We sell finishing tools to body shops and joinery workshops, and our customers ask for a light, low-pressure spray gun for lacquer and enamel.
We need a hand-held, gravity-feed paint spray gun with its own cup.

1. Volume is 20,000 a year, at a works cost of no more than €30 each.
2. The cup must hold 600 ml of paint with the gun held level. Customers own spare cups with an M16 x 1.5 female nut, and these must fit the gun.
3. The hose connection is G1/4 male with a 60 degree internal seat to BS 5200. Working pressure is 2 bar. The gun must survive being connected to 7 bar.
4. Air pressure at the spray head must stay below 0.7 bar, the usual limit for low-overspray guns.
5. Full trigger should deliver about 150 ml/min of thinned lacquer. The painter sets paint, fan width and air separately, and turns the fan upright or level, all without tools.
6. Air must start before the paint and stop after it, so that the gun doesn't spit.
7. A full pull takes no more than 30 N at the middle of the finger grip. A 100 N squeeze must do no damage.
8. The empty gun with its cup weighs 900 g at most and packs assembled into our 400 x 210 x 120 mm carton.
9. Between coats it hangs from the 6 mm rail in the spray booth, whatever is in the cup.
10. Everything that paint touches must withstand lacquer thinner. Daily cleaning needs bare hands and one spanner.
11. The maker produces machined metal fittings and has a small moulding room. It has no unscrewing moulds and can't strip more than 1 mm of undercut off a core. Its assemblers can't set anything by feel.

The designer's answer:

Stations are in mm, back from the nozzle's tip and up or down from the needle's axis.

**What the hand, the hose and the paint ask**

1. **Trigger loads.** The finger pulls 81 mm below the pivot, the air valve's stem sits 47 mm below it and the pin that drives the needle 20.3 mm. The worst case is with the paint knob shut, where the pull stops soonest: a 100 N squeeze puts (100 x 81 - 17 x 47)/20.3 = 360 N on the needle's collar. The 17 N is the air valve's spring at that point.

2. **Paint flow sets the bore.** 150 ml/min through a 1.3 mm bore (1.33 mm²) runs at 1.9 m/s and needs about 180 mm of head. A 1.0 mm bore would need over 500 mm. A full cup gives about 150 mm, so I take 1.3 mm and rely on the suction of the air round the tip for the rest. The needle lifts 3.2 mm, which draws its point clear of the 2.3 mm long bore.

**Where the cup's weight goes**

3. **The cup leans back 29 degrees.** Upright on its joint at station 37.5, 600 ml of paint (5.9 N) would hang 75 mm ahead of the handle's air passage, a twist of 440 N mm on the wrist. Leaning, the paint's centre lies near station 100 and the twist falls to about 75 N mm. The cup's inner cone rises at 34 degrees, so its low side still falls 5 degrees towards the neck. A lean beyond 34 degrees would hold a puddle.

4. **The cup is about 92 mm across below its mouth, with 1.6 mm walls.** It holds about 760 ml to the brim, because a leaning cup can't be filled to the brim all round with the gun level. The lid is 105 mm across its ribs, inside the carton's 120 mm.

**Air first, paint second**

5. **The air valve lies under the needle.** Put in line behind the needle's spring and knob, its 62 mm train would bring the gun to about 212 mm long, over the carton's 210 mm. Below, it meets the handle's passage directly.

6. **One trigger works both valves.** It pushes the stem at once. The drive pin has 0.7 mm of free travel before it meets the needle's collar, and by then the stem has moved 1.6 mm. The poppet's gap is then about 19 mm², more than the 17 mm² left in its seat round the stem. On release the order reverses.

7. **Two springs set the pull.** At full pull the valve's gives 28 N and the needle's 21 N, so the finger needs (28 x 47 + 21 x 20.3)/81 = 21.5 N, plus 2 to 3 N of seal drag.

8. **The drive pin is 8 mm stainless steel** because the needle passes through it. At its 4.4 mm hole, the squeeze bends it to about 180 N x 9 mm / 11.7 mm³ = 140 MPa. A 6 mm pin would see over 900 MPa.

**Keeping two airs apart at low pressure**

9. **Wide outlets and two throats keep the pressure down.** The 4 mm cap bore round the 2.5 mm tip leaves 7.7 mm², the four horn jets 7.1 mm² and the face holes 3.1 mm². These 17.9 mm² exceed the 15.2 mm² of the 4.4 mm airway, so much of the pressure is lost before the cap. That alone would not do: with the fan shut, only the centre's 10.8 mm² stay open and the head could pass 0.7 bar. So each air also passes a throat with just over half the area of its outlets: 2.7 mm (5.7 mm²) for the centre, 2.2 mm (3.8 mm²) for the horns. Air runs through throats and outlets at close to the speed of sound, where absolute pressure falls as area grows. If the whole 2 bar (3 bar absolute) reached the throats, the head would hold 3 x 5.7/10.8 = 1.6 bar absolute at the centre and 3 x 3.8/7.1 = 1.6 bar in the horns, about 0.6 bar on the gauge.

10. **Centre air and horn air have separate passages.** The fan knob throttles only the horns, with a cone that shuts the mouth of their throat. A moulded acetal ring between two foam gaskets, each squeezed from 2 to 1.4 mm, separates them in the head. The nozzle clamps the stack, so nothing needs setting.

11. **The cap turns on the nozzle's cone** when its ring is slackened, and is clamped there when the ring is tight. A wire clip keeps cap and ring together during cleaning.

**Sealing against thinner**

12. **A spring loads the needle's packing.** Rubber may swell in thinner, and a hand-tightened gland needs feel. A PTFE lip is wedged on to the needle by a coned washer and a 12 N spring, while the packing screw seats on its head. Nozzle and body seal metal to metal, and the cup joint has polyethylene washers. O-rings meet only air.

13. **The lid's thread is shallow,** since it must strip off its core: the threads overlap 0.6 mm. The lid therefore also wedges a 10 degree lip into the cup's mouth, which seals it and backs the wall.

**A body within mass and cost**

14. **The body is forged aluminium 6061-T6.** The handle alone is about 27 x 18 x 100 mm: 130 g in aluminium, 410 g in brass. Brass would take the 815 g gun past 900 g. Milling from solid turns most of the block into chips, which the cost aim rules out. Die casting is cheap, but drilling can open pores that leak.

15. **The trigger is moulded in glass-filled nylon.** Its grooves, bosses and stem pocket come from the mould, where a metal trigger would need machining and finishing.

**Making it**

- Body: forged on its side, with 3 degrees of draft and 1 mm of stock on port faces. The head is turned, then ports and straight airways are drilled. The centre air's throat goes through the floor of its passage with a long 2.7 mm drill, which the floor's cone centres. One cross-drilling is plugged.
- Air cap: forged brass, turned and drilled in a jig. The horn jets lean 32 degrees so that the drill clears the opposite horn.
- Nozzle, needle and stem: stainless steel. The needle and stem are ground.
- Screws, housings and nipples: brass from round or hexagon bar, with thread reliefs. Those that show are mostly nickel plated.
- Cap ring: aluminium, hard anodised against galling on the body's thread.
- Trigger pins: cold-headed stainless steel.
- Cup, lid, vent plug and knobs: moulded. The cup is moulded over its brass nut, the paint and air knobs over their spindles.
- Bought: O-rings, E-clips, the fan knob's screw and the paint filter.

**Putting it together**

1. Press in the passage plug; fit inlet and cup nipples.
2. From the rear, fit packing, washer, spring and packing screw.
3. Fit the stem's seal and screw from the front, then valve body, stem, spring and plug from the rear.
4. Screw in the fan and air cartridges. The fan knob follows, because it covers its housing's hexagon.
5. Hang the trigger on its two pins and clip them.
6. Fit distribution ring, gaskets and nozzle, then the cap with its ring.
7. Fit guide bush, needle, spring and paint knob.
8. Add filter, cup, lid and vent plug. Test for leaks and spray pattern.

**Check against the brief**

1. Cost: not costed. The forged body and moulded trigger, knobs and cup serve it, but parts, tooling and assembly at 20,000 a year must be added up against the €30 before release.
2. Cup: met with the lid on. At 600 ml and level, paint stands against the lid's sealing lip, so the cup must be filled upright. The nipple is M16 x 1.5 male.
3. Hose end: met, G1/4 with a 60 degree seat. 7 bar: to be tested. The wall round the valve chamber carries only 0.7 x 12.5/(2 x 2.65) = 1.7 MPa.
4. Head pressure: to be tested; estimated at 0.4 bar with every knob open and 0.5 bar with the fan shut. The throats hold it to about 0.6 bar at every fan setting, even with no loss before them. They leave less air to break up the paint when the fan is wide, and spraying must show whether 0.4 bar is enough.
5. Paint flow: to be tested. Three knobs and a turning cap: met.
6. Air before and after paint: met, by 1.6 mm at the stem.
7. Pull: met, about 24 N. 100 N squeeze: the drive pin holds, at 140 MPa against the 205 MPa at which even annealed 304 steel yields; the nylon trigger is to be tested.
8. Mass: met, 815 g. Carton: met, about 360 x 190 x 105 mm.
9. Hanging: missed with a full cup. The hook takes the rail, but above roughly 380 ml the centre of mass lies over the hook, and the gun needs a stand. It can tip off the rail and spill, and the cup leaves no room for a hook above the full gun's centre of mass. Before release the gun needs a hanger that grips the body rigidly, passes the cup on both sides and takes the rail above the lid, within the mass and carton limits, and that comes off by hand to free cup and lid. How it grips the body and clears cup, trigger and knobs has still to be worked out, and the model doesn't have it.
10. Thinner: to be tested by soaking. Cleaning: met. Cup, ring and paint knob undo by hand, the needle's tail then stands 12 mm out to be pulled, and the nozzle takes a 12 mm spanner.
11. Maker's limits: met. The lid's thread strips by no more than 1 mm, and the packing's spring sets its own load.

Trade-offs I accept:
- Low pressure costs air: an estimated 200 l/min with every knob open. The air knob reduces it for small compressors.
- The fan knob does its work in the first turn and a half from shut, of its three, because its cone closes a hole of only 2.2 mm.
- The handle's 4.4 mm passage is drilled from 105 mm away, 24 diameters, and needs a guided long drill.
- The head's gasket overlaps part of both air mouths.
- Renewing the packing takes a long 5 mm key and removal of the guide bush and drive pin.

design.py (build123d, millimetres) builds the pieces and their assembly, and ends with product, the parts list, where each made piece names the folder of its shop programs. Its other words: bodies: what moves as one, the first standing still; joins: how the copies of a body hold; joints: a tree, each at 0 in the pose drawn; after: joints that move first; holds_by: the pair that keeps a setting, or hand, or load; stops: copies that meet at the end of a range; followers: pushed along until they touch; springs: their two ends; order: each copy with the way it comes from, and how far; show: about six seconds of the product at work; stands: false if it is held, hung or bolted down; comes_out: pulls right out; in_place: wound, tied or threaded where it sits; yearly: how many are made in a year; spec: the ratings, loads, sizes and flows of such a product. Part 1 of 2:

FILE: design.py
"""Gravity-feed paint spray gun with a 600 ml cup. Stations y and z run back from the nozzle's tip and up from the needle."""
from collections import namedtuple
from functools import cache
from math import asin, atan2, cos, degrees, hypot, radians, sin, tan

from build123d import *


Cut = namedtuple("Cut", "tool d depth pitch point", defaults=(0, 140))  # one tool's share of a stepped hole
Stud = namedtuple("Stud", "d pitch tip shoulder")  # a male thread along Z
Spring = namedtuple("Spring", "wire outer coils free fitted")
Barrel = namedtuple("Barrel", "r crown start end flutes flute_r depth")  # a bulging, fluted grip
BACK, FRONT, UP, LEFT, RIGHT = (0, 1, 0), (0, -1, 0), (0, 0, 1), (1, 0, 0), (-1, 0, 0)


def station(y, z=0, way=BACK, x=0):
    """A plane on the gun, with its Z along way."""
    return Plane((x, y, z), x_dir=BACK if abs(way[0]) > 0.5 else LEFT, z_dir=way)


def flipped(plane):
    return Plane(plane.origin, plane.x_dir, -plane.z_dir)


def sink(wide, narrow=0, point=140):
    """How deep a drill's point is between two diameters."""
    return (wide - narrow) / 2 / tan(radians(point / 2))


def passage(d, start, end):
    way = Vector(end) - Vector(start)
    return Plane(start, z_dir=way), [Cut("drill", d, round(way.length, 1), point=118)]


# Layout
HEIGHT = 161  # of the needle above the lowest point
PIVOT, DRIVE = (74, 20.5), (70, 0.2)  # the trigger's two pins
FAN_Y, FAN_Z, VALVE_Z, AIR_Y = 89.5, -12, -26.5, 112.5
CUP_Y, CUP_LEAN, CUP_SEAT, INLET_RAKE = 37.5, 29, 27.5, 8
CUP_AXIS = station(CUP_Y, 0, (0, sin(radians(CUP_LEAN)), cos(radians(CUP_LEAN))))
PLAY, MOULDED_PLAY, PRESS = 0.1, 0.25, 0.03  # of machined fits, of moulded fits, the interference of press fits

# Body: side views as (y, z, corner radius)
HALF, DRAFT, STOCK = 9.3, 3, 1  # half thickness, forging draft, stock on the ports' faces
CREST = [(50, -10, 5), (50, 22.8, 5), (62.8, 15.8, 2), (73, 30.3, 8), (85.5, 30.3, 6), (85.5, 15.5, 5), (103, 8, 20), (114, 8, 4), (114, -9, 12),
         (123, -22, 14), (155, -37.5, 3.8), (128.5, -44, 14), (127, -74, 4), (112, -74, 4), (98, -24, 5), (90, -10, 5)]
GRIP = [(42, -17.5, 2.5), (42, 0, 2.5), (108, 0, 2.5), (125, -60, 60), (135.5, -104, 150), (138.5, -131, 2.5), (118, -131, 2.5), (116.5, -116, 40),
        (109, -92.8, 7), (88, -94, 40), (79, -95.7, 1.9), (79, -91.7, 1.9), (88, -89.5, 40), (110.5, -88, 8), (92.3, -17.5, 10)]
HOOK = [(75, 17, 3), (75, 31, 5), (107, 31, 14), (107, 14.5, 2.2), (102.4, 14.5, 2.2), (102.4, 24.5, 7), (82, 24.5, 3), (82, 17, 3)]  # for a 6 mm rail
PANEL = [(98, -27, 3), (118, -27, 6), (132, -36, 1.5), (122.5, -45, 14), (122.5, -64, 60), (128.5, -89, 150), (131.5, -120, 1), (119.5, -120, 1),
         (113.5, -94, 6), (106.5, -90.5, 1), (112, -85, 8)]  # raised on each side of the grip
WEB = [(112, -120, 3), (140, -120, 3), (140, -136.5, 3), (112, -136.5, 3)]
CHIN = [(76.5, -14, 3), (100, -14, 3), (100, -28.5, 3), (76.5, -28.5, 3)]
HEAD_ROWS = [(26.5, 19.5, 19.5, 0.55), (35, 17, 19, 0.58), (44, 13.8, 18.3, 0.68),  # y, half width, half height, fullness
             (53, 12.6, 18, 0.76), (60, 8, 16.5, 0.76), (66, 3, 14, 0.76)]
HOOK_HALF, WEB_HALF, CHIN_HALF, CUP_BLEND, PANEL_H = 4, 5.5, 7.5, 3, 0.4
CUP_BOSS, REAR_BOSS, VALVE_BOSS, FAN_BOSS_R = (12.6, 22), (7.9, 12), (8.9, 36), 7.4  # radius and length
REST_TRIM, HEEL_TRIM = (100, 23), (-118, 22)  # where the finger rest (y) and the heel (z) begin to narrow, and over what length
SPINE, SPINE_R, FOOT_R, CHIN_R = [(141.5, -143.5), (134.3, -98), (119, -40)], 8.2, 8.5, 8.3  # the grip's round back and front, the valve's boss
GROOVE_W, GROOVE_DEPTH, GROOVE_LAND = 2.6, 1, 1.8  # a land is left to each side of the parting line
FINGER_GROOVES = [(AIR_Y - 6.5, -104.5 - 7.1 * i) for i in range(4)]
PALM_GROOVES = [(137.5 + 1.2 * i, -73 - 6 * i) for i in range(9)]
CHEEK, CHEEK_ROWS, CHEEK_RING_R = (49.5, 0.5), [(8, 9, 13), (14, 7, 10)], 3.1  # the oval pad on each side of the head: x and half axes
SCOOP, SCOOP_R, SCOOP_DEPTH = (95.5, -3), 5.5, 0.6  # the recess above the fan knob
PIVOT_D, DRIVE_D, SLOT_W, SLOT_L = 5, 8, 9, 14
IDLE = 1  # degrees that the trigger can swing forward of the stem, so that it never holds the air valve open
SLOT_Y = DRIVE[0] - (PIVOT[1] - DRIVE[1]) * sin(radians(IDLE)) + (SLOT_L - DRIVE_D) / 2

# Ports, each with its Z into the metal
HEAD_STUD, HEAD_FLOOR, HEAD_BORE_R = Stud(38, 1, 15.2, 26.5), 22, 16.8  # M38 x 1
HEAD_PORT, HEAD_SWING_R = station(HEAD_FLOOR), HEAD_STUD.d / 2 + 2 * STOCK
CUP_PORT = flipped(CUP_AXIS.offset(CUP_SEAT))
REAR_Y, VALVE_Y, STEM_Y = 113.5, 138, 76
REAR_PORT, VALVE_PORT, STEM_PORT = station(REAR_Y, 0, FRONT), station(VALVE_Y, VALVE_Z, FRONT), station(STEM_Y, VALVE_Z)
FAN_PORT, AIR_PORT = station(FAN_Y, FAN_Z, RIGHT, x=12.5), station(AIR_Y, -137, UP)
INLET_PORT = station(141.3, -142, (0, -sin(radians(INLET_RAKE)), cos(radians(INLET_RAKE))))
RISER_LEAN = 12
RISER_PORT = station(FAN_Y, VALVE_Z, (sin(radians(RISER_LEAN)), 0, cos(radians(RISER_LEAN)))).offset(-CHIN_R)
PAINT_D, NOZZLE_SEAT_Y, GLAND_D, CHAMBER_D, AIRWAY_D, VALVE_BORE_D = 8, 33, 7.25, 9, 4.4, 12.5
CENTRE_THROAT_D, HORN_THROAT_D = 2.7, 2.2  # just over half the area of the outlets that each feeds, to keep the head below 0.7 bar
PACKING_Y, GLAND_SEAT_Y, VALVE_FLOOR_Y, FAN_DEPTH, AIR_DEPTH, STEM_DEPTH = 50.3, 61.5, 96, 12.2, 46, 9.6  # where the bores end
HEAD_CUTS = [Cut("drill", PAINT_D, 23), Cut("drill", 4, 29), Cut("tap", 12, 9, 1)]
CUP_CUTS = [Cut("face", 28, 0), Cut("drill", 14.5, 16.8), Cut("drill", 6, 25), Cut("tap", 16, 14.4, 1.5)]
REAR_CUTS = [Cut("face", 20, 0), Cut("drill", 11, REAR_Y - GLAND_SEAT_Y, point=180), Cut("drill", GLAND_D, REAR_Y - PACKING_Y),
             Cut("tap", 12, 16, 1), Cut("tap", 8, 60, 0.75)]
VALVE_CUTS = [Cut("face", 18, 0), Cut("drill", 13, 15), Cut("bore", VALVE_BORE_D, VALVE_Y - VALVE_FLOOR_Y), Cut("drill", 12.9, 15.3, point=60),
              Cut("drill", 7, 50.3), Cut("tap", 14, 13.5, 1)]  # the cone leads the plug's O-ring in
STEM_CUTS = [Cut("face", 10, 0), Cut("drill", 5.25, 7.8), Cut("ream", 5, STEM_DEPTH), Cut("drill", 3.3, 12), Cut("tap", 6, 6.7, 0.75)]
FAN_CUTS = [Cut("face", 20, 0), Cut("drill", CHAMBER_D, FAN_DEPTH), Cut("drill", HORN_THROAT_D, 17.8), Cut("tap", 10, 7.5, 1)]
AIR_CUTS = [Cut("face", 20, 0), Cut("drill", CHAMBER_D, AIR_DEPTH), Cut("tap", 10, 14, 1)]
INLET_CUTS = [Cut("face", 20, 0), Cut("drill", 11, 16), Cut("tap", 12, 13.5, 1)]
PORTS = [(HEAD_PORT, HEAD_CUTS), (CUP_PORT, CUP_CUTS), (REAR_PORT, REAR_CUTS), (VALVE_PORT, VALVE_CUTS), (STEM_PORT, STEM_CUTS),
         (FAN_PORT, FAN_CUTS), (AIR_PORT, AIR_CUTS), (INLET_PORT, INLET_CUTS)]
PIVOT_PORT, PIVOT_CUTS = station(*PIVOT, RIGHT, x=HALF), [Cut("ream", PIVOT_D, 2 * HALF + 1)]
HEAD_AIR_D, CENTRE_AIR, HORN_AIR = 4.8, (2.4, -9.2, 82), (-5.3, -13.2, 91)  # the two passages to the head: x, z and rear end
INLET_WAY = passage(4.5, INLET_PORT.from_local_coords((0, 2.9, 0)), (0, AIR_Y + 3, -95))  # inlet to air spindle
GRIP_WAY = passage(AIRWAY_D, AIR_PORT.offset(AIR_DEPTH).origin, (0, AIR_Y, VALVE_Z - 5))  # its mouth is the air spindle's seat
RISER = RISER_PORT, [Cut("ream", AIRWAY_D, 19.5, point=118)]  # air valve to fan chamber
HEAD_WAYS = [passage(HEAD_AIR_D, (x, HEAD_FLOOR, z), (x, y, z)) for x, z, y in (CENTRE_AIR, HORN_AIR)]
HEAD_WAYS[0][1].append(Cut("drill", CENTRE_THROAT_D, 67, point=118))  # through the passage's floor into the fan chamber

# Air cap, ring and nozzle, along the needle from the nozzle's tip
GASKET_T, GASKET_GAP, CAP_SEAL, RING_SEAL = 2, 1.4, (32, 38), (20.6, 26.6)  # the head's gaskets: free and squeezed, diameters
CAP_R, CAP_FLANGE_R, CAP_FLANGE_Y, CAP_BACK_Y, CAP_END_Y, CAP_FACE_R, CAP_BORE_D = 17, 18.3, 11.4, HEAD_STUD.tip - GASKET_GAP, 17, 7.5, 4
HORN_Y, HORN_ROOT_Y, HORN_TIP, HORN_HALF, HORN_BLEND, HORN_BORE_X = -10.5, 6, (11.2, 15.8), 3.5, 2, 13.4
HORN_JETS, JET_ANGLE = [(1.6, -8), (1.4, -5)], 32  # diameter and y on the horn's inner face; their lean clears the other horn
FACE_HOLES = [(0.6, 3.1), (0.8, 4.6), (1, 6.3)]  # diameter and radius, with webs of 0.8 between them
CLIP_WIRE, CLIP_R, CLIP_Y, CLIP_ARC = 1.2, 16.95, 7.7, 340
CAP_LAND = 1  # the length of the bore
CAP_THROAT = (14, CAP_LAND + sink(14, CAP_BORE_D))  # diameter and y of the cone behind it
CAP_SEAT, CAP_SEAT_Y = [(9.8, 10.5), (11.8, 14)], (11, 12.6)  # the nozzle's cone, and the stretch of it that centres the cap
CAP_ROOM_R, CAP_ROOF_Y, HORN_BORE = 15, 5.5, (2.8, -7.8)  # the rooms for horn and centre air; diameter and end of a horn's bore
RING_Y, RING_LIP, RING_L, RING_LIP_R, RING_NOSE_R = 8.6, 2, 17.4, CAP_R + 0.15, 19.7
RING_BORE_D, RING_RELIEF = HEAD_STUD.d - HEAD_STUD.pitch, (5, 8.3)  # the cap's seal lies in the relief, ahead of the thread
RING_CUTS = [Cut("tap", HEAD_STUD.d, RING_L - RING_RELIEF[1], HEAD_STUD.pitch)]
RING_GRIP = Barrel(20.7, 22.1, 4.4, RING_L, 20, 5, 0.9)
NOZZLE_D, TIP_D, NOZZLE_BACK_Y, NOZZLE_END_Y = 1.3, 2.5, 16, 34.2
SEAT_ANGLE, NEEDLE_SEAT_Y, NEEDLE_SEAT_D = 60, 2.3, 2  # needle and nozzle meet cone on cone, from the bore to this diameter
NEEDLE_ANGLE, NEEDLE_TIP_D = 20, 0.5
NOZZLE_STUD, NOZZLE_AF, NOZZLE_HEX_Y = Stud(12, 1, 29.5, NOZZLE_BACK_Y), 12, 6
NOZZLE_HOLE_D, NOZZLE_HOLE_R, NOZZLE_HOLES, NOZZLE_FLANGE_R = 1.8, 8.4, 6, 12.4
NOZZLE_SEAT_R = (NOZZLE_STUD.d - NOZZLE_STUD.pitch) / 2
NOZZLE_CUTS = [Cut("drill", 6, 25), Cut("drill", 6, NOZZLE_END_Y - NEEDLE_SEAT_Y - sink(6, NOZZLE_D, SEAT_ANGLE), point=SEAT_ANGLE)]
BAFFLE_T, BAFFLE_HOLE_D, BAFFLE_HOLE_R, BAFFLE_HOLES, BAFFLE_LUG, BAFFLE_LUGS = 1.6, 2, 14.8, 12, (1.2, 2.4, 5.2), 6
BAFFLE_FLAT = 0.6  # a flat on the rim keeps the gate's vestige off the head's bore

# Paint valve
ROD_D, NEEDLE_LIFT, FREE_GAP = 3, 3.2, 0.7
PACKING_D, PACKING_L, PACKING_LIP, WASHER_T = 7, 1.5, (6, 4), 2  # the packing's lip is a cone between two diameters
WASHER_CUTS = [Cut("drill", 3.8, WASHER_T + 0.5), Cut("drill", 5.6, 0, point=60)]
WASHER_Y = PACKING_Y + PACKING_L + sink(PACKING_LIP[0], WASHER_CUTS[1].d, 60)
GLAND_STUD, GLAND_HEAD_D, GLAND_HEAD, GLAND_AF, GLAND_SOCKET = Stud(8, 0.75, -6.7, 0), 10, 3.5, 5, 3
GLAND_CUTS = [Cut("drill", GLAND_AF, GLAND_SOCKET + 0.5), Cut("ream", ROD_D + PLAY, GLAND_HEAD + 4)]
SPRING_CUP = Cut("drill", 5.5, 4.3, point=180)
PACKING_SPRING = Spring(0.6, 5.2, 3, 8, GLAND_SEAT_Y + GLAND_STUD.tip + SPRING_CUP.depth - WASHER_Y - WASHER_T)
COLLAR_Y, COLLAR_D, COLLAR_L, SLEEVE_D, TAIL_D, TAIL_Y = DRIVE[0] + DRIVE_D / 2 + FREE_GAP, 6.6, 2.5, 4.6, 4, 128
COLLAR_CUT = Cut("ream", ROD_D, 6.5, point=180)
NEEDLE_L = COLLAR_Y + COLLAR_CUT.depth + 0.5  # to the floor that the drill leaves under the reamer
FLUID_SCREW_Y, FLUID_KNOB_Y = 99, 120.5
NEEDLE_SPRING = Spring(0.8, 6.5, 17, 37, FLUID_SCREW_Y - COLLAR_Y - COLLAR_L)  # it still shuts the needle on the screw's last thread
SEAL, SEAL_GROOVE = (6, 1.5), 2  # the O-ring of each knob's spindle, the width of every O-ring's groove
BUSH_STUD, BUSH_AF, BUSH_HEAD, BUSH_BORE_D, BUSH_BORE_L = Stud(12, 1, -14.5, 0), 14, 2.5, 8.5, 11
BUSH_CUTS = [Cut("drill", 7, 18), Cut("ream", BUSH_BORE_D, BUSH_BORE_L), Cut("drill", 9.2, 0, point=60), Cut("tap", 8, 19, 1)]
FLUID_STUD, FLUID_KNURL_D, FLUID_KNURL_L, FLUID_SEAL_Z = Stud(8, 1, 0, 9.5), 9, 16, 11.5
FLUID_CUTS = [Cut("drill", TAIL_D + 0.2, TAIL_Y + NEEDLE_LIFT - FLUID_SCREW_Y, point=180)]
FLUID_GRIP = Barrel(7.1, 9.1, 0, 19, 10, 2.2, 0.9)

# Air valve
STEM_TIP_Y, VALVE_SEAT_D, VALVE_SEAT_Y = 55.55, 5.5, 101
STEM_STUD, STEM_AF, STEM_HEAD, STEM_NOSE = Stud(6, 0.75, -5.5, 0), 8, 3, 7.9
STEM_SCREW_CUTS = [Cut("ream", ROD_D + PLAY, STEM_NOSE + STEM_HEAD + 1)]
STEM_SEAL, SEAT_SEAL, PLUG_SEAL, SEAT_GAP = (3, 1.2), (7.5, 2), (10, 1.5), 1.55  # O-rings; the gap that squeezes the seat's
POPPET_Y, POPPET_BACK, POPPET_L, POPPET_CUTS = VALVE_SEAT_Y - 0.55, 4.55, 8.5, [Cut("drill", ROD_D - 0.05, 6, point=180)]
STEM_KNURL_Z = POPPET_Y - STEM_TIP_Y  # the stem is knurled where the poppet sits
STEM_L = STEM_KNURL_Z + POPPET_CUTS[0].depth
PLUG_STUD, PLUG_NOSE, PLUG_HEAD, PLUG_SEAL_Z, PLUG_AF, PLUG_SOCKET = Stud(14, 1, -12, 0), 20.5, 1.8, -18, 6, 4
SPRING_BORE_D, CAGE_Y = 8, VALVE_FLOOR_Y + 0.2  # the plug seats on its head; the valve body stands clear of the floor, on its O-ring
PLUG_CUTS, PLUG_KEY_CUTS = [Cut("drill", SPRING_BORE_D, 13.5, point=180)], [Cut("drill", PLUG_AF, PLUG_SOCKET + 1)]
CAGE_L, CAGE_WAIST_R, CAGE_WAIST, CAGE_WINDOW_Z = VALVE_Y - PLUG_NOSE - CAGE_Y, 5.1, (5, 19), 8.5
CAGE_CUTS = [Cut("drill", VALVE_SEAT_D, CAGE_L + 0.5), Cut("drill", SPRING_BORE_D, CAGE_L + CAGE_Y - VALVE_SEAT_Y, point=180)]
CAGE_WINDOW = passage(5, (CAGE_WAIST_R, 0, CAGE_WINDOW_Z), (-CAGE_WAIST_R - 1, 0, CAGE_WINDOW_Z))
VALVE_SPRING = Spring(0.9, 7.4, 14, 36, VALVE_Y - PLUG_NOSE + PLUG_CUTS[0].depth - POPPET_Y - POPPET_BACK)

# Fan and air cartridges, outward along their axes; both housings end at HOUSING_L
HOUSING_L, HOUSING_AF, SPINDLE_TURNS, SHANK_D, PISTON_D = 13.5, 12, 3, 5, 6.5
PISTON_R = (PISTON_D - PLAY) / 2
SPINDLE_SEAL_Z, SPINDLE_SEAL_D = 9.5, 8.9  # the O-ring's groove is in the housing, so that the spindle isn't necked
FAN_STUD, AIR_STUD = Stud(10, 1, 0, 6.5), Stud(10, 1, -5, 7.5)
FAN_SCREW, AIR_SCREW = (Stud(6, 0.75, housing.tip, 7.8) for housing in (FAN_STUD, AIR_STUD))  # the spindles' threads
FAN_BORE, AIR_BORE = ([Cut("drill", 5.25, HOUSING_L - tip + 1), Cut("ream", PISTON_D, 8.5), Cut("drill", 7, 0, point=60),
                       Cut("tap", d, HOUSING_L - tip + 1.5, pitch)] for d, pitch, tip, _ in (FAN_SCREW, AIR_SCREW))
FAN_FLANGE_R, FAN_FLANGE_T, FAN_KNOB_Z, FAN_KNURL_Z, FAN_END_Z, FAN_KNOB_L = 8.5, 4.5, 11, 16.4, 21.3, 13.3
FAN_FACE_R, FAN_HUB_R, KNOB_SINK_R, KNOB_HOLE_R = 5.3, 5, 4.2, 2.2
FAN_CUTS_END = [Cut("drill", 3.3, 7.6), Cut("tap", 4, 6.4, 0.7)]  # for the knob's screw
FAN_GRIP = Barrel(10.3, 12, 0, 11.4, 10, 4, 0.9)
AIR_COLLAR_Z, AIR_KNOB_Z, AIR_END_Z, AIR_STEM_D, AIR_COLLAR_D = 20, 21.5, 29, 5.5, 8
AIR_GRIP = Barrel(5.2, 7.3, 0, 10, 10, 1.5, 0.7)
INLET_STUD, INLET_AF, INLET_BORE_D, HOSE_STUD = Stud(12, 1, -12, 0), 14, 6.5, Stud(13.16, 1.337, 14.5, 5.5)  # the hose's end is G1/4
HOSE_CONE_D = 10.4  # the 60 degree seat of a G1/4 hose nut, BS 5200
HOSE_CONE_Z = HOSE_STUD.tip - sink(HOSE_CONE_D, INLET_BORE_D, 60)

# Trigger
TRIGGER_ROWS = [(-21.5, 54, 12.6, 4.5), (-29, 54, 12.4, 5), (-37, 55, 10.9, 7), (-45, 55.4, 9.9, 8.2), (-54, 54.2, 9.8, 8.4), (-63, 52.7, 9.8, 8.4),
                (-71, 51.3, 9.8, 8.4), (-78, 49.3, 9.8, 8.2), (-83, 45.3, 9.8, 6.5), (-87.5, 39, 9.8, 4.5)]  # z, front, half width, corner radius
TRIGGER_FRONT = [(67.7, 26.9, 5.9), (62.5, 0, 80), (59, -14.4, 30), (55.5, -21.5), (40.8, -21.5)]
TRIGGER_REAR = [(40.8, -86.6), (52, -84.8, 14), (63.5, -76, 20), (68.7, -47, 90), (70.3, -36, 14), (74.8, -29, 8), (74.8, -10, 40),
                (77, 0, 60), (81.2, 26.9, 5.9)]
TRIGGER_BACK, TRIGGER_WALL, TRIGGER_FACE, TRIGGER_BOSS_R, TRIGGER_BOSS_X = 84, 2.6, 3, 5.6, 13.6
PAD_R, PAD_Z, TRIGGER_TIP_Z = 7, -34.2, -74  # the pad's half width and lower end; where the tip begins to curl
STEM_POCKET_R, STEM_POCKET_RISE = 3.8, 6  # the stem's pocket runs out through the top of the trigger's bridge

GROOVE_BEND_R, GROOVE_R, GROOVE_SINK = 14.5, 2.5, 0.9  # the finger grooves wrap round the front
TRIGGER_GROOVES = [(55.4, -43), (54.8, -50), (53.7, -57), (52.5, -64), (51.3, -71), (49.3, -78)]
PIVOT_HEAD_R, DRIVE_HEAD_R, PIN_HEAD_T, PIN_RIM, PIN_DOME_R, PIN_TAIL, NEEDLE_HOLE_D = 5.2, 4.8, 2.2, 1, 10, 1.5, 4.4
DRIVE_AF, DRIVE_FLAT_Z = 6.8, 22.5  # two flats key the drive pin's tail in the trigger, with its hole toward the needle
SPINDLE_CLIP, PIVOT_CLIP, DRIVE_CLIP = (3.2, 7, 0.6), (4, 9, 0.7), (7, 14, 0.9)  # DIN 6799: groove, outside, thickness
PIN_GRIP, PIN_HOLE_PLAY = 2 * TRIGGER_BOSS_X + MOULDED_PLAY, MOULDED_PLAY - PLAY / 2
ARM = Vector(PIVOT) - Vector(DRIVE)
PULL = degrees(asin((FREE_GAP + NEEDLE_LIFT - ARM.X) / ARM.length) + atan2(ARM.X, ARM.Y))  # the trigger's full swing
PIVOT_PIN = station(*PIVOT, RIGHT, x=TRIGGER_BOSS_X)
DRIVE_PIN = station(*DRIVE, RIGHT, x=TRIGGER_BOSS_X).rotated((-PULL / 2, 0, 0))  # its hole is in line with the needle at half pull

# Cup, up its axis
NIPPLE_D, NIPPLE_L, NIPPLE_AF, FILTER_D, FILTER_SEAT = 21, 8.4, 8, 10, 6
NIPPLE_SEAL, NIPPLE_SEAL_T = (15.3, 20.6), 1.5  # a washer to each side of the collar, worked over the thread, which then keeps it
NIPPLE_STUDS = [Stud(16, 1.5, -12, NIPPLE_SEAL_T), Stud(16, 1.5, NIPPLE_L + 12, NIPPLE_L - NIPPLE_SEAL_T)]  # M16 x 1.5
NIPPLE_CUTS = [Cut("drill", NIPPLE_AF, 33.5), Cut("drill", FILTER_D - PLAY, FILTER_SEAT, point=180),
               Cut("drill", FILTER_D + PLAY, FILTER_SEAT - 1, point=180)]  # only the last millimetre grips the filter
NUT_Z = CUP_SEAT + NIPPLE_L
NUT_AF, NUT_HEAD, NUT_D, NUT_L = 24, 4.2, 21, 22
NUT_CUTS = [Cut("drill", 14.5, NUT_L + 1), Cut("tap", 16, 15, 1.5)]
NECK_R, NECK_Z, CUP_R, CUP_CONE_Z, CUP_TOP_R, MOUTH_R, CUP_H, CUP_WALL = 13.4, 24, 45.4, 47, 46.3, 48, 160, 1.6
LID_PITCH, LID_TURNS, RIDGE_H, RIDGE_Z, RIDGE_LAG = 4, 2, 1, CUP_H - 11, 1.35
RIDGE_GRIP = 0.6  # the threads' overlap: as much as strips off the lid's core
LID_BORE_R, LID_R, LID_RIB_H, LID_RIB_W, LID_RIBS, LID_SKIRT, LID_WALL = MOUTH_R + RIDGE_H + 0.15, 51.3, 1.2, 3.6, 24, 16.5, 2
LID_Z = CUP_H + 1.5  # the lid stands clear of the rim, so that its thread wedges its lip into the mouth
LIP_R, LIP_ANGLE, LIP_SEAT, LID_LIP, LID_CROWN = 46.9, 10, 2.5, 6.5, 3  # the cone's radius at the rim; its length in cup and lid
FLARE_Z, FLARE_L = LID_Z - LID_SKIRT - 5, 4
VENT_D, VENT_BOSS, VENT_LAND, VENT_WELL, VENT_WALL, VENT_HOLE_D, VENT_HOLE_R = 14, 8, 3, 10, 1.4, 1.2, 5
VENT_BEAD, VENT_RAMP = 0.3, 0.5  # the plug's bead, ramped both ways


# Shared features
def outline(corners):
    """A face through (u, v) corners; a third number rounds that corner."""
    with BuildSketch() as face:
        Polygon(*[corner[:2] for corner in corners], align=None)
        for u, v, radius in [corner for corner in corners if len(corner) == 3]:
            fillet(face.vertices().sort_by_distance((u, v, 0))[0], radius)
    return face.sketch


def turned(corners):
    """A half section of (radius, z) corners, revolved about Z."""
    with BuildPart() as part:
        with BuildSketch(Plane.XZ):
            add(outline(corners))
        revolve()
    return part.part


def tube(inner, outer, length):
    return turned([(inner / 2, 0), (outer / 2, 0), (outer / 2, length), (inner / 2, length)])


def stud(thread, relief=0):
    """The corners of a male thread, from its chamfered tip to the relief at its shoulder."""
    d, pitch, tip, shoulder = thread
    way, root = (1 if shoulder > tip else -1), d / 2 - 0.75 * pitch
    end = shoulder - way * (relief or 1.5 * pitch)
    return [(root, tip), (d / 2, tip + way * 0.75 * pitch), (d / 2, end), (root, end), (root, shoulder)]


def groove(r, root, z, width=SEAL_GROOVE):
    return [(r, z - width / 2), (root, z - width / 2), (root, z + width / 2), (r, z + width / 2)]


def hex_blank(af, start, end):
    """The corners of a hexagon's turned outline, chamfered at both ends."""
    return [(af / 2 - 0.2, start), (0.6 * af, start + 0.06 * af), (0.6 * af, end - 0.06 * af), (af / 2 - 0.2, end)]


def hexagon(af, start, end):
    with BuildPart() as prism:
        with BuildSketch(Plane.XY.offset(start)):
            RegularPolygon(af / 2, 6, major_radius=False)
        extrude(amount=end - start)
    return prism.part


def flats(af, start, end):
    """Cuts a hexagon on the part that is being built."""
    add(turned([(0, start), (af, start), (af, end), (0, end)]) - hexagon(af, start, end), mode=Mode.SUBTRACT)


def from_end(z):
    """The mouth of a hole that runs down the axis from z."""
    return flipped(Plane.XY.offset(z))


def bore(*holes):
    """Takes stepped holes, each a mouth and its cuts, out of the part that is being built."""
    tools = []
    for mouth, cuts in holes:
        for tool, d, depth, _, point in cuts:
            start, tip = (-14 if tool == "face" else -1), depth + sink(d, 0, point) * (tool in ("drill", "ream"))
            tools.append(mouth * turned([(0, start), (d / 2, start), (d / 2, depth), (0, tip)]))
    add(tools, mode=Mode.SUBTRACT)


def bulge(grip, edge=0):
    """The corners of a barrel's outline."""
    half, rise = (grip.end - grip.start) / 2, grip.crown - grip.r
    radius = 0.75 * half * hypot(half, rise) / rise
    return [(grip.r, grip.start), (grip.crown, grip.start + half, radius), (grip.r, grip.end, edge) if edge else (grip.r, grip.end)]


def flute_circle(grip):
    """The radius on which the flutes' centres lie."""
    return turned([(0, grip.start), *bulge(grip), (0, grip.end)]).bounding_box().max.X - grip.depth + grip.flute_r


def flutes(grip, draft=1):
    """Flutes the part that is being built, with draft both ways from the crown."""
    middle, reach = (grip.start + grip.end) / 2, (grip.end - grip.start) / 2 + 1
    wide = grip.flute_r + reach * tan(radians(draft))
    cutter = turned([(0, middle - reach), (wide, middle - reach), (grip.flute_r, middle), (wide, middle + reach), (0, middle + reach)])
    with PolarLocations(flute_circle(grip), grip.flutes, start_angle=180 / grip.flutes):
        add(cutter, mode=Mode.SUBTRACT)


# Body
def slab(corners, half, edge, *trims):
    """A side view, forged to both sides of the middle plane, less the trims that narrow it."""
    with BuildPart() as part:
        with BuildSketch(Plane.YZ):
            add(outline(corners))
        extrude(amount=half, taper=DRAFT)
        for trim in trims:
            add(trim, mode=Mode.SUBTRACT)
        flanks = part.faces().filter_by(lambda face: face.bounding_box().min.X > 1)
        fillet([e for e in flanks.edges() if sum(e in face.edges() for face in flanks) == 1], edge)
        mirror(about=Plane.YZ)
    return part.part


def boss(radius, length):
    """A round boss behind a port, with drafted stock on its face."""
    return turned([(0, -STOCK - radius / 10), (radius, -STOCK), (radius, length - 1), (0, length)])


def oval(a, b, full):
    with BuildSketch() as face:
        with BuildLine():
            for u, v in ((a, b), (-a, b), (-a, -b), (a, -b)):
                Bezier((u, 0), (u, v * full), (u * full, v), (0, v))
        make_face()
    return face.sketch


def spine(radius):
    with BuildPart() as part:
        with BuildLine(Plane.YZ) as path:
            ThreePointArc(*SPINE)
        foot = Plane(path.line @ 0, z_dir=path.line % 0)
        with BuildSketch(foot):
            Circle(radius)
        sweep()
        add(foot * turned([(0, -STOCK), (radius, 0), (0, 0)]))
    return part.part


def grooved(whole, floor, places, length):
    """A round of the grip with a groove on each side at every place."""
    with BuildPart() as grooves:
        with BuildSketch(Plane.YZ.offset(GROOVE_LAND)):
            with Locations(*places):
                RectangleRounded(length, GROOVE_W, 0.8)
        extrude(amount=HALF, taper=-DRAFT)
        mirror(about=Plane.YZ)
        add(floor, mode=Mode.SUBTRACT)
    return whole - grooves.part


def cheek():
    with BuildPart() as pad:
        for x, a, b in CHEEK_ROWS:
            with BuildSketch(Plane.XY.offset(x)):
                Ellipse(a, b)
        loft()
        fillet(pad.edges().sort_by(Axis.Z)[-1], 0.8)
        with Locations((0, 0, CHEEK_ROWS[-1][0] + 0.3)):
            Torus(CHEEK_RING_R, 0.7, mode=Mode.SUBTRACT)
    return pad.part


def trim(plane, centre, reach, depth):
    """What narrows a slab along a quarter ellipse, from its full thickness at centre, seen in plane."""
    with BuildPart() as part:
        with BuildSketch(plane):
            with Locations((0, centre)):
                Rectangle(12, reach + 5, align=(Align.MIN, Align.MAX))
                Ellipse(HALF, reach, mode=Mode.SUBTRACT)
        extrude(amount=depth)
    return part.part


def make_body_forging():  # the small blends between bosses and flanks are left sharp
    finger_rest, heel = trim(Plane.XY.offset(-100), *REST_TRIM, 16), trim(Plane.XZ.offset(-145), *HEEL_TRIM, 35)
    r, tip, shoulder = HEAD_STUD.d / 2 + STOCK, HEAD_STUD.tip, HEAD_STUD.shoulder
    scoop = turned([(0, -SCOOP_DEPTH), (SCOOP_R, -SCOOP_DEPTH), (SCOOP_R + 2.5, 1), (0, 1)])
    with BuildPart() as body:
        for y, a, b, full in HEAD_ROWS:
            with BuildSketch(station(y)):
                add(oval(a, b, full))
        loft()
        add(CUP_PORT * boss(*CUP_BOSS))
        fillet(body.edges(Select.NEW), CUP_BLEND)
        add(station(0) * turned([(0, tip - 3), (r, tip - STOCK), (r, shoulder - 1), (r - 1.5, shoulder + 2.5), (0, shoulder + 2.5)]))
        add(slab(CREST, HALF, 3.2))
        add(slab(GRIP, HALF, 1.2, finger_rest, heel))
        add([slab(HOOK, HOOK_HALF, 1.6), slab(WEB, WEB_HALF, 2), slab(CHIN, CHIN_HALF, 2)])
        add([REAR_PORT * boss(*REAR_BOSS), VALVE_PORT * boss(*VALVE_BOSS)])
        add(STEM_PORT * turned([(0, -STOCK), (CHIN_R, -0.4, 2), (CHIN_R, 30), (0, 30)]))
        add(grooved(AIR_PORT * boss(FOOT_R, AIR_DEPTH), AIR_PORT * boss(FOOT_R - GROOVE_DEPTH, AIR_DEPTH), FINGER_GROOVES, 9))
        add(grooved(spine(SPINE_R), spine(SPINE_R - GROOVE_DEPTH), PALM_GROOVES, 14))
        add([station(*SCOOP, way).offset(HALF) * scoop for way in (LEFT, RIGHT)], mode=Mode.SUBTRACT)
        add(FAN_PORT * turned([(0, -STOCK), (FAN_BOSS_R, -STOCK), (FAN_BOSS_R + 0.4, 5), (0, 5)]))
        add([station(*CHEEK, way) * cheek() for way in (LEFT, RIGHT)])
        with BuildSketch(Plane.YZ.offset(HALF - PANEL_H)):
            add(outline(PANEL))
        mirror(extrude(amount=2 * PANEL_H, taper=20), about=Plane.YZ)
    return body.part


HEAD_PROFILE = [(PAINT_D / 2, NOZZLE_SEAT_Y + NOZZLE_SEAT_R - PAINT_D / 2), (NOZZLE_SEAT_R, NOZZLE_SEAT_Y), (NOZZLE_SEAT_R, HEAD_FLOOR),
                (HEAD_BORE_R, HEAD_FLOOR), (HEAD_BORE_R, HEAD_STUD.tip), *stud(HEAD_STUD), (HEAD_SWING_R, HEAD_STUD.shoulder)]


def make_body():
    with BuildPart() as body:
        add(make_body_forging())
        add(station(0) * turned([*HEAD_PROFILE, (HEAD_SWING_R, 0), (0, 0), (0, HEAD_PROFILE[0][1])]), mode=Mode.SUBTRACT)
        bore(*PORTS, (PIVOT_PORT, PIVOT_CUTS), INLET_WAY, GRIP_WAY, RISER, *HEAD_WAYS)
        with BuildSketch(Plane.YZ):
            with Locations((SLOT_Y, 0)):
                SlotOverall(SLOT_L, SLOT_W)
        extrude(amount=2 * HALF, both=True, mode=Mode.SUBTRACT)
    return body.part


def make_passage_plug():
    r = (AIRWAY_D + PRESS) / 2
    return turned([(0, 0), (r, 0), (r, 3.8), (r - 0.2, 4.4), (0, 4.4)])


def make_inlet_nipple():
    with BuildPart() as nipple:
        add(turned([(INLET_BORE_D / 2, INLET_STUD.tip), *stud(INLET_STUD), *hex_blank(INLET_AF, 0, HOSE_STUD.shoulder), *stud(HOSE_STUD, 2)[::-1],
                    (HOSE_CONE_D / 2, HOSE_STUD.tip), (INLET_BORE_D / 2, HOSE_CONE_Z)]))
        flats(INLET_AF, 0, HOSE_STUD.shoulder)
    return nipple.part


# Head
def seat_r(y):
    (r0, y0), (r1, y1) = CAP_SEAT
    return r0 + (r1 - r0) * (y - y0) / (y1 - y0)


def horn_r(y):
    """The radius of the horns' inner face."""
    return CAP_FACE_R + (HORN_TIP[0] - CAP_FACE_R) * y / HORN_Y


CAP_DOME = [(CAP_FACE_R, 0), (CAP_R, 4.3, 2.5)]
CAP_SKIRT = [*groove(CAP_R, CLIP_R - CLIP_WIRE / 2, CLIP_Y, CLIP_WIRE + 0.05), (CAP_R, CAP_FLANGE_Y), (CAP_FLANGE_R, CAP_FLANGE_Y),
             (CAP_FLANGE_R, CAP_BACK_Y), *groove(HEAD_BORE_R - PLAY, CAP_SEAL[0] / 2, CAP_BACK_Y + GASKET_T / 2, GASKET_T)[1:],
             (HEAD_BORE_R - PLAY, CAP_END_Y), (CAP_ROOM_R, CAP_END_Y),
             (CAP_ROOM_R, CAP_SEAT_Y[1]), *[(seat_r(y), y) for y in CAP_SEAT_Y[::-1]], (seat_r(CAP_SEAT_Y[0]), CAP_ROOF_Y),
             (CAP_THROAT[0] / 2, CAP_THROAT[1]), (CAP_BORE_D / 2, CAP_LAND), (CAP_BORE_D / 2, 0)]
HORN_PROFILE = [(CAP_FACE_R, 0), (HORN_TIP[0], HORN_Y), (HORN_TIP[1], HORN_Y, 0.6), (CAP_R, HORN_ROOT_Y)]
CAP_HOLES = [hole for side in (1, -1) for hole in (
    passage(HORN_BORE[0], (side * HORN_BORE_X, 0, CAP_SEAT_Y[1]), (side * HORN_BORE_X, 0, HORN_BORE[1])),
    *[(Plane((side * horn_r(y), 0, y), z_dir=(side * cos(radians(JET_ANGLE)), 0, sin(radians(JET_ANGLE)))),
       [Cut("drill", d, round((HORN_BORE_X - horn_r(y)) / cos(radians(JET_ANGLE)), 1), point=118)]) for d, y in HORN_JETS],
    *[passage(d, (side * r, 0, 0), (side * r, 0, 3)) for d, r in FACE_HOLES])]


def horned_dome():
    """The forged dome, blended into the drafted bar of which the lathe leaves the horns."""
    with BuildPart() as form:
        with BuildSketch(Plane.XY.offset(HORN_Y - STOCK)):
            Rectangle(2 * CAP_R + 6, 2 * HORN_HALF)
        extrude(amount=HORN_ROOT_Y + 0.5 - HORN_Y + STOCK, taper=-DRAFT)
        add(turned([(0, 0), *CAP_DOME, (CAP_R, CAP_FLANGE_Y), (0, CAP_FLANGE_Y)]))
        fillet(form.edges(Select.NEW), HORN_BLEND)
    return form.part


def make_air_cap():
    with BuildPart() as cap:
        add([horned_dome(), Pos(0, 0, CAP_FLANGE_Y) * tube(0, 2 * CAP_FLANGE_R, CAP_END_Y)])
        add(turned([*HORN_PROFILE, *CAP_SKIRT]), mode=Mode.INTERSECT)
        bore(*CAP_HOLES)
    return cap.part


RING_PROFILE = [(RING_LIP_R, 0), (RING_NOSE_R, 0, 1), (RING_NOSE_R + 0.5, RING_GRIP.start - 0.6), *bulge(RING_GRIP), (RING_BORE_D / 2, RING_L),
                (RING_BORE_D / 2, RING_LIP), (RING_LIP_R, RING_LIP)]


def make_cap_ring():
    with BuildPart() as ring:
        add(turned(RING_PROFILE))
        add(Pos(0, 0, RING_RELIEF[0]) * tube(0, HEAD_STUD.d + 0.2, RING_RELIEF[1] - RING_RELIEF[0]), mode=Mode.SUBTRACT)
        bore((from_end(RING_L), RING_CUTS))
        flutes(RING_GRIP, draft=0)
    return ring.part


def make_cap_clip():
    with BuildPart() as clip:
        with BuildSketch(Plane.XZ):
            with Locations((CLIP_R, 0)):
                Circle(CLIP_WIRE / 2)
        revolve(revolution_arc=CLIP_ARC)
    return clip.part


def make_cap_washer():
    return tube(2 * CAP_R + PLAY, 2 * CAP_FLANGE_R + PLAY, CAP_FLANGE_Y - RING_Y - RING_LIP)


def make_cap_seal():
    return tube(*CAP_SEAL, GASKET_T)


def make_ring_seal():
    return tube(*RING_SEAL, GASKET_T)


NOZZLE_PROFILE = [(NOZZLE_D / 2, 0), (TIP_D / 2, 0), (TIP_D / 2, 1.5), (NOZZLE_AF / 2 - 1, NOZZLE_HEX_Y), (NOZZLE_AF / 2 + 1, NOZZLE_HEX_Y),
                  (NOZZLE_AF / 2 + 1, CAP_SEAT[0][1]), *CAP_SEAT, (NOZZLE_FLANGE_R, CAP_SEAT[1][1]), (NOZZLE_FLANGE_R, NOZZLE_BACK_Y),
                  *stud(NOZZLE_STUD, 5.5)[::-1], (NOZZLE_SEAT_R - 0.25, NOZZLE_SEAT_Y + 0.25),
                  (NOZZLE_SEAT_Y + NOZZLE_SEAT_R - NOZZLE_END_Y, NOZZLE_END_Y), (NOZZLE_D / 2, NOZZLE_END_Y)]


def make_nozzle():
    with BuildPart() as nozzle:
        add(turned(NOZZLE_PROFILE))
        bore((from_end(NOZZLE_END_Y), NOZZLE_CUTS))
        flats(NOZZLE_AF, NOZZLE_HEX_Y, CAP_SEAT[0][1])
        with PolarLocations(NOZZLE_HOLE_R, NOZZLE_HOLES, start_angle=30):
            Hole(NOZZLE_HOLE_D / 2)
    return nozzle.part

def make_distribution_ring():  # alike on both sides, each with lugs that hold a gasket
    half, (inner, outer), rim = (HEAD_FLOOR - NOZZLE_BACK_Y) / 2 - GASKET_GAP, RING_SEAL, HEAD_BORE_R - PLAY
    with BuildPart() as ring:
        add(turned([(inner / 2, -half), (outer / 2, -half), *groove(outer / 2, rim, 0, BAFFLE_T), (outer / 2, half), (inner / 2, half)]))
        with PolarLocations(outer / 2 - PLAY, BAFFLE_LUGS):
            Box(*BAFFLE_LUG, align=(Align.MIN, Align.CENTER, Align.CENTER))
        with PolarLocations(BAFFLE_HOLE_R, BAFFLE_HOLES, start_angle=180 / BAFFLE_HOLES):
            Hole(BAFFLE_HOLE_D / 2)
        split(bisect_by=Plane.YZ.offset(rim - BAFFLE_FLAT), keep=Keep.BOTTOM)
    return ring.part


# Paint valve
ROD_R = ROD_D / 2
NEEDLE_SEAT = [(d / 2, NEEDLE_SEAT_Y + sink(d, NOZZLE_D, SEAT_ANGLE)) for d in (NOZZLE_D - PLAY, NEEDLE_SEAT_D)]  # the point ahead of it meters
NEEDLE_CONE = [(NEEDLE_TIP_D / 2, 0), *NEEDLE_SEAT, (ROD_R, NEEDLE_SEAT[1][1] + sink(ROD_D, NEEDLE_SEAT_D, NEEDLE_ANGLE))]

NEEDLE_END = [(ROD_R, COLLAR_Y - 1), (ROD_R + PRESS / 2, COLLAR_Y), (ROD_R + PRESS / 2, NEEDLE_L - 1)]  # only this end has the press fit's size


def make_needle():
    return turned([(0, 0), *NEEDLE_CONE, *NEEDLE_END, (ROD_R - 0.3, NEEDLE_L), (0, NEEDLE_L)])


def make_needle_collar():  # pressed home on the needle; its tail stands out of the gun once the fluid knob is off
    head, sleeve, tail, floor, end = COLLAR_D / 2, SLEEVE_D / 2, TAIL_D / 2, NEEDLE_L - COLLAR_Y, TAIL_Y - COLLAR_Y
    return turned([(ROD_R, 0), (head, 0), (head, COLLAR_L), (sleeve, COLLAR_L), (sleeve, floor + 1), (tail, floor + 2), (tail, end - 0.5),
                   (tail - 0.5, end), (0, end), (0, floor), (ROD_R - 0.1, floor), (ROD_R - 0.1, COLLAR_CUT.depth), (ROD_R, COLLAR_CUT.depth)])


def make_packing():  # its point seals on the drilled floor of its bore
    (wide, narrow), end = PACKING_LIP, PACKING_L + sink(*PACKING_LIP, 60)
    return turned([(ROD_R, -sink(GLAND_D, ROD_D)), (PACKING_D / 2, -sink(GLAND_D, PACKING_D)), (PACKING_D / 2, PACKING_L),
                   (wide / 2, PACKING_L), (narrow / 2, end), (ROD_R, end)])


def make_packing_washer():  # its cone wedges the packing's lip on to the needle
    with BuildPart() as washer:
        add(tube(0, PACKING_D, WASHER_T))
        bore((Plane.XY, WASHER_CUTS))
    return washer.part


def make_packing_screw():  # its head seats in the body, so that the spring alone loads the packing
    r = GLAND_HEAD_D / 2
    with BuildPart() as screw:
        add(turned([(0, GLAND_STUD.tip), *stud(GLAND_STUD), (r, 0), (r, GLAND_HEAD - 0.4), (r - 0.4, GLAND_HEAD), (0, GLAND_HEAD)]))
        bore((from_end(GLAND_HEAD), GLAND_CUTS), (Plane.XY.offset(GLAND_STUD.tip), [SPRING_CUP]))
        add(hexagon(GLAND_AF, GLAND_HEAD - GLAND_SOCKET, GLAND_HEAD), mode=Mode.SUBTRACT)
    return screw.part


def make_guide_bush():
    with BuildPart() as bush:
        add(turned([(0, BUSH_STUD.tip), *stud(BUSH_STUD), *hex_blank(BUSH_AF, 0, BUSH_HEAD), (0, BUSH_HEAD)]))
        flats(BUSH_AF, 0, BUSH_HEAD)
        bore((from_end(BUSH_HEAD), BUSH_CUTS))
    return bush.part


def make_fluid_screw():  # the floor of its hole stops the needle's tail
    r, knurl, start = (BUSH_BORE_D - PLAY) / 2, FLUID_KNURL_D / 2, FLUID_KNOB_Y - FLUID_SCREW_Y
    with BuildPart() as screw:
        add(turned([(0, 0), *stud(FLUID_STUD), (r, FLUID_STUD.shoulder), *groove(r, SEAL[0] / 2, FLUID_SEAL_Z), (r, start), (knurl, start),
                    (knurl, start + FLUID_KNURL_L), (0, start + FLUID_KNURL_L)]))
        bore((Plane.XY, FLUID_CUTS))
    return screw.part


def make_fluid_knob():
    with BuildPart() as knob:
        add(turned([(FLUID_KNURL_D / 2, 0), *bulge(FLUID_GRIP, 1.5), (0, FLUID_GRIP.end), (0, FLUID_KNURL_L), (FLUID_KNURL_D / 2, FLUID_KNURL_L)]))
        flutes(FLUID_GRIP)
    return knob.part


# Air valve
def make_valve_stem():
    return turned([(0, 0), (ROD_R, 0, 1.2), (ROD_R, STEM_L - 0.5), (ROD_R - 0.3, STEM_L), (0, STEM_L)])


def make_stem_screw():  # its head seats on the body; its nose closes the O-ring's room without pressing on it
    thread = stud(STEM_STUD)
    with BuildPart() as screw:
        add(turned([(0, -STEM_NOSE), (thread[0][0], -STEM_NOSE), *thread, *hex_blank(STEM_AF, 0, STEM_HEAD), (0, STEM_HEAD)]))
        flats(STEM_AF, 0, STEM_HEAD)
        bore((Plane.XY.offset(-STEM_NOSE), STEM_SCREW_CUTS))
    return screw.part


def make_poppet():
    front, r = VALVE_SEAT_D / 2 - (VALVE_SEAT_Y - POPPET_Y), VALVE_SPRING.outer / 2
    spigot = r - VALVE_SPRING.wire - PLAY
    with BuildPart() as poppet:
        add(turned([(0, 0), (front, 0), (r, r - front), (r, POPPET_BACK), (spigot, POPPET_BACK), (spigot, POPPET_L - 0.5),
                    (spigot - 0.5, POPPET_L), (0, POPPET_L)]))
        bore((Plane.XY, POPPET_CUTS))
    return poppet.part


def make_valve_body():  # air runs round its waist and in through its windows
    r, (start, end) = (VALVE_BORE_D - PLAY) / 2, CAGE_WAIST
    spigot, shoulder = SEAT_SEAL[0] / 2 + PLAY, VALVE_FLOOR_Y + SEAT_GAP - CAGE_Y  # the O-ring is stretched on, and stays there at assembly
    with BuildPart() as cage:
        add(turned([(0, 0), (spigot, 0), (spigot, shoulder), (r, shoulder), *groove(r, CAGE_WAIST_R, (start + end) / 2, end - start),
                    (r, CAGE_L), (0, CAGE_L)]))
        bore((from_end(CAGE_L), CAGE_CUTS))
        bore(CAGE_WINDOW)
    return cage.part


def make_valve_plug():
    r, head = (VALVE_BORE_D - PLAY) / 2, PLUG_STUD.d / 2 + 1
    with BuildPart() as plug:
        add(turned([(0, -PLUG_NOSE), (r - 0.3, -PLUG_NOSE), (r, 0.3 - PLUG_NOSE), *groove(r, PLUG_SEAL[0] / 2, PLUG_SEAL_Z),
                    (r, PLUG_STUD.tip), *stud(PLUG_STUD)[1:], (head, 0), (head, PLUG_HEAD, 0.8), (0, PLUG_HEAD)]))
        bore((Plane.XY.offset(-PLUG_NOSE), PLUG_CUTS))
        bore((from_end(PLUG_HEAD), PLUG_KEY_CUTS))
        add(hexagon(PLUG_AF, PLUG_HEAD - PLUG_SOCKET, PLUG_HEAD), mode=Mode.SUBTRACT)
    return plug.part


# Fan and air cartridges
FAN_HOUSING_PROFILE = [(0, 0), *stud(FAN_STUD), (FAN_FLANGE_R - 0.5, FAN_STUD.shoulder), (FAN_FLANGE_R, FAN_STUD.shoulder + 0.5),
                       *groove(FAN_FLANGE_R, FAN_FLANGE_R - 0.3, FAN_STUD.shoulder + 2, 1), (FAN_FLANGE_R, FAN_STUD.shoulder + FAN_FLANGE_T),
                       (HOUSING_AF / 2 + 1, FAN_STUD.shoulder + FAN_FLANGE_T), (HOUSING_AF / 2 + 1, HOUSING_L), (0, HOUSING_L)]


def seal_groove():
    """Cuts the O-ring's groove in the housing that is being built."""
    add(Pos(0, 0, SPINDLE_SEAL_Z - SEAL_GROOVE / 2) * tube(0, SPINDLE_SEAL_D, SEAL_GROOVE), mode=Mode.SUBTRACT)


def make_fan_housing():
    with BuildPart() as housing:
        add(turned(FAN_HOUSING_PROFILE))
        flats(HOUSING_AF, FAN_STUD.shoulder + FAN_FLANGE_T, HOUSING_L)
        bore((from_end(HOUSING_L), FAN_BORE))
        seal_groove()
    return housing.part


def make_air_housing():
    with BuildPart() as housing:
        add(turned([(0, AIR_STUD.tip), *stud(AIR_STUD), *hex_blank(HOUSING_AF, AIR_STUD.shoulder, HOUSING_L), (0, HOUSING_L)]))
        flats(HOUSING_AF, AIR_STUD.shoulder, HOUSING_L)
        bore((from_end(HOUSING_L), AIR_BORE))
        seal_groove()
    return housing.part


def spindle(screw, floor, hole):
    """The corners that both spindles share, from the cone to the O-ring's lead-in, for a chamber that ends at floor and the hole in it."""
    seat = floor + SPINDLE_TURNS * screw.pitch - sink(CHAMBER_D, hole)
    r, shank, clip, nose = PISTON_R, SHANK_D / 2, SPINDLE_CLIP[2] + 0.05, min(1, hole / 4)
    return [(0, seat - nose), (hole / 2 - nose, seat - nose), (shank, seat + shank - hole / 2),
            *groove(shank, SPINDLE_CLIP[0] / 2, screw.tip - clip / 2, clip), *stud(screw)[1:],
            (screw.d / 2, screw.shoulder), (r, screw.shoulder + 0.6)]


def make_fan_spindle():
    r = PISTON_R
    with BuildPart() as part:
        add(turned([*spindle(FAN_SCREW, FAN_STUD.shoulder - FAN_DEPTH, HORN_THROAT_D), (r, FAN_END_Z - 0.3), (r - 0.3, FAN_END_Z), (0, FAN_END_Z)]))
        bore((from_end(FAN_END_Z), FAN_CUTS_END))
    return part.part


def make_air_spindle():
    r, stem, collar, knurl = PISTON_R, AIR_STEM_D / 2, AIR_COLLAR_D / 2, SHANK_D / 2
    return turned([*spindle(AIR_SCREW, AIR_STUD.shoulder - AIR_DEPTH, AIRWAY_D), (r, HOUSING_L - 0.5), (stem, HOUSING_L - 0.5), (stem, AIR_COLLAR_Z),
                   (collar, AIR_COLLAR_Z), (collar, AIR_KNOB_Z), (knurl, AIR_KNOB_Z), (knurl, AIR_END_Z), (0, AIR_END_Z)])


def make_fan_knob():
    r, hub, floor = PISTON_R - PRESS, FAN_KNURL_Z - FAN_KNOB_Z, FAN_END_Z - FAN_KNOB_Z
    with BuildPart() as knob:
        add(turned([(FAN_FLANGE_R + 0.35, 0), *bulge(FAN_GRIP, 1.5), (FAN_FACE_R, FAN_KNOB_L), (KNOB_SINK_R, FAN_KNOB_L),
                    (KNOB_HOLE_R, FAN_KNOB_L - KNOB_SINK_R + KNOB_HOLE_R), (KNOB_HOLE_R, floor), (r, floor), (r, hub), (FAN_HUB_R, hub),
                    (FAN_HUB_R + 0.2, floor + 0.4, 0.6), (FAN_FLANGE_R + 0.1, floor - 0.8, 0.8)]))
        flutes(FAN_GRIP)
    return knob.part


def make_air_knob():
    r, floor = SHANK_D / 2, AIR_END_Z - AIR_KNOB_Z
    with BuildPart() as knob:
        add(turned([(r, 0), *bulge(AIR_GRIP, 0.8), (0, AIR_GRIP.end), (0, floor), (r, floor)]))
        flutes(AIR_GRIP)
    return knob.part


# Trigger
def trigger_section(front, half, radius):
    """A section across the trigger, with 1 degree of draft toward its front."""
    narrow = half - (TRIGGER_BACK - front) * tan(radians(1))
    return outline([(half, TRIGGER_BACK), (-half, TRIGGER_BACK), (-narrow, front, radius), (narrow, front, radius)])


@cache
def trigger_form(wall=0, face=0):
    """The trigger's outer form, or with walls the hollow in it."""
    with BuildPart() as form:
        for z, front, half, radius in TRIGGER_ROWS:
            steep = 1 + max(TRIGGER_TIP_Z - z, 0) / 14  # the curled tip keeps its wall
            with BuildSketch(Plane.XY.offset(z)):
                add(trigger_section(front + face * steep, half - wall, radius - wall))
        loft()
        z, front, half, radius = TRIGGER_ROWS[0]
        with BuildSketch(Plane.XY.offset(z)):
            add(trigger_section(front - 5 * bool(wall), half - wall, radius - wall))
        extrude(amount=50)
    return form.part


def side_view(corners, half=20):
    with BuildPart() as prism:
        with BuildSketch(Plane.YZ):
            add(outline(corners))
        extrude(amount=half, both=True)
    return prism.part
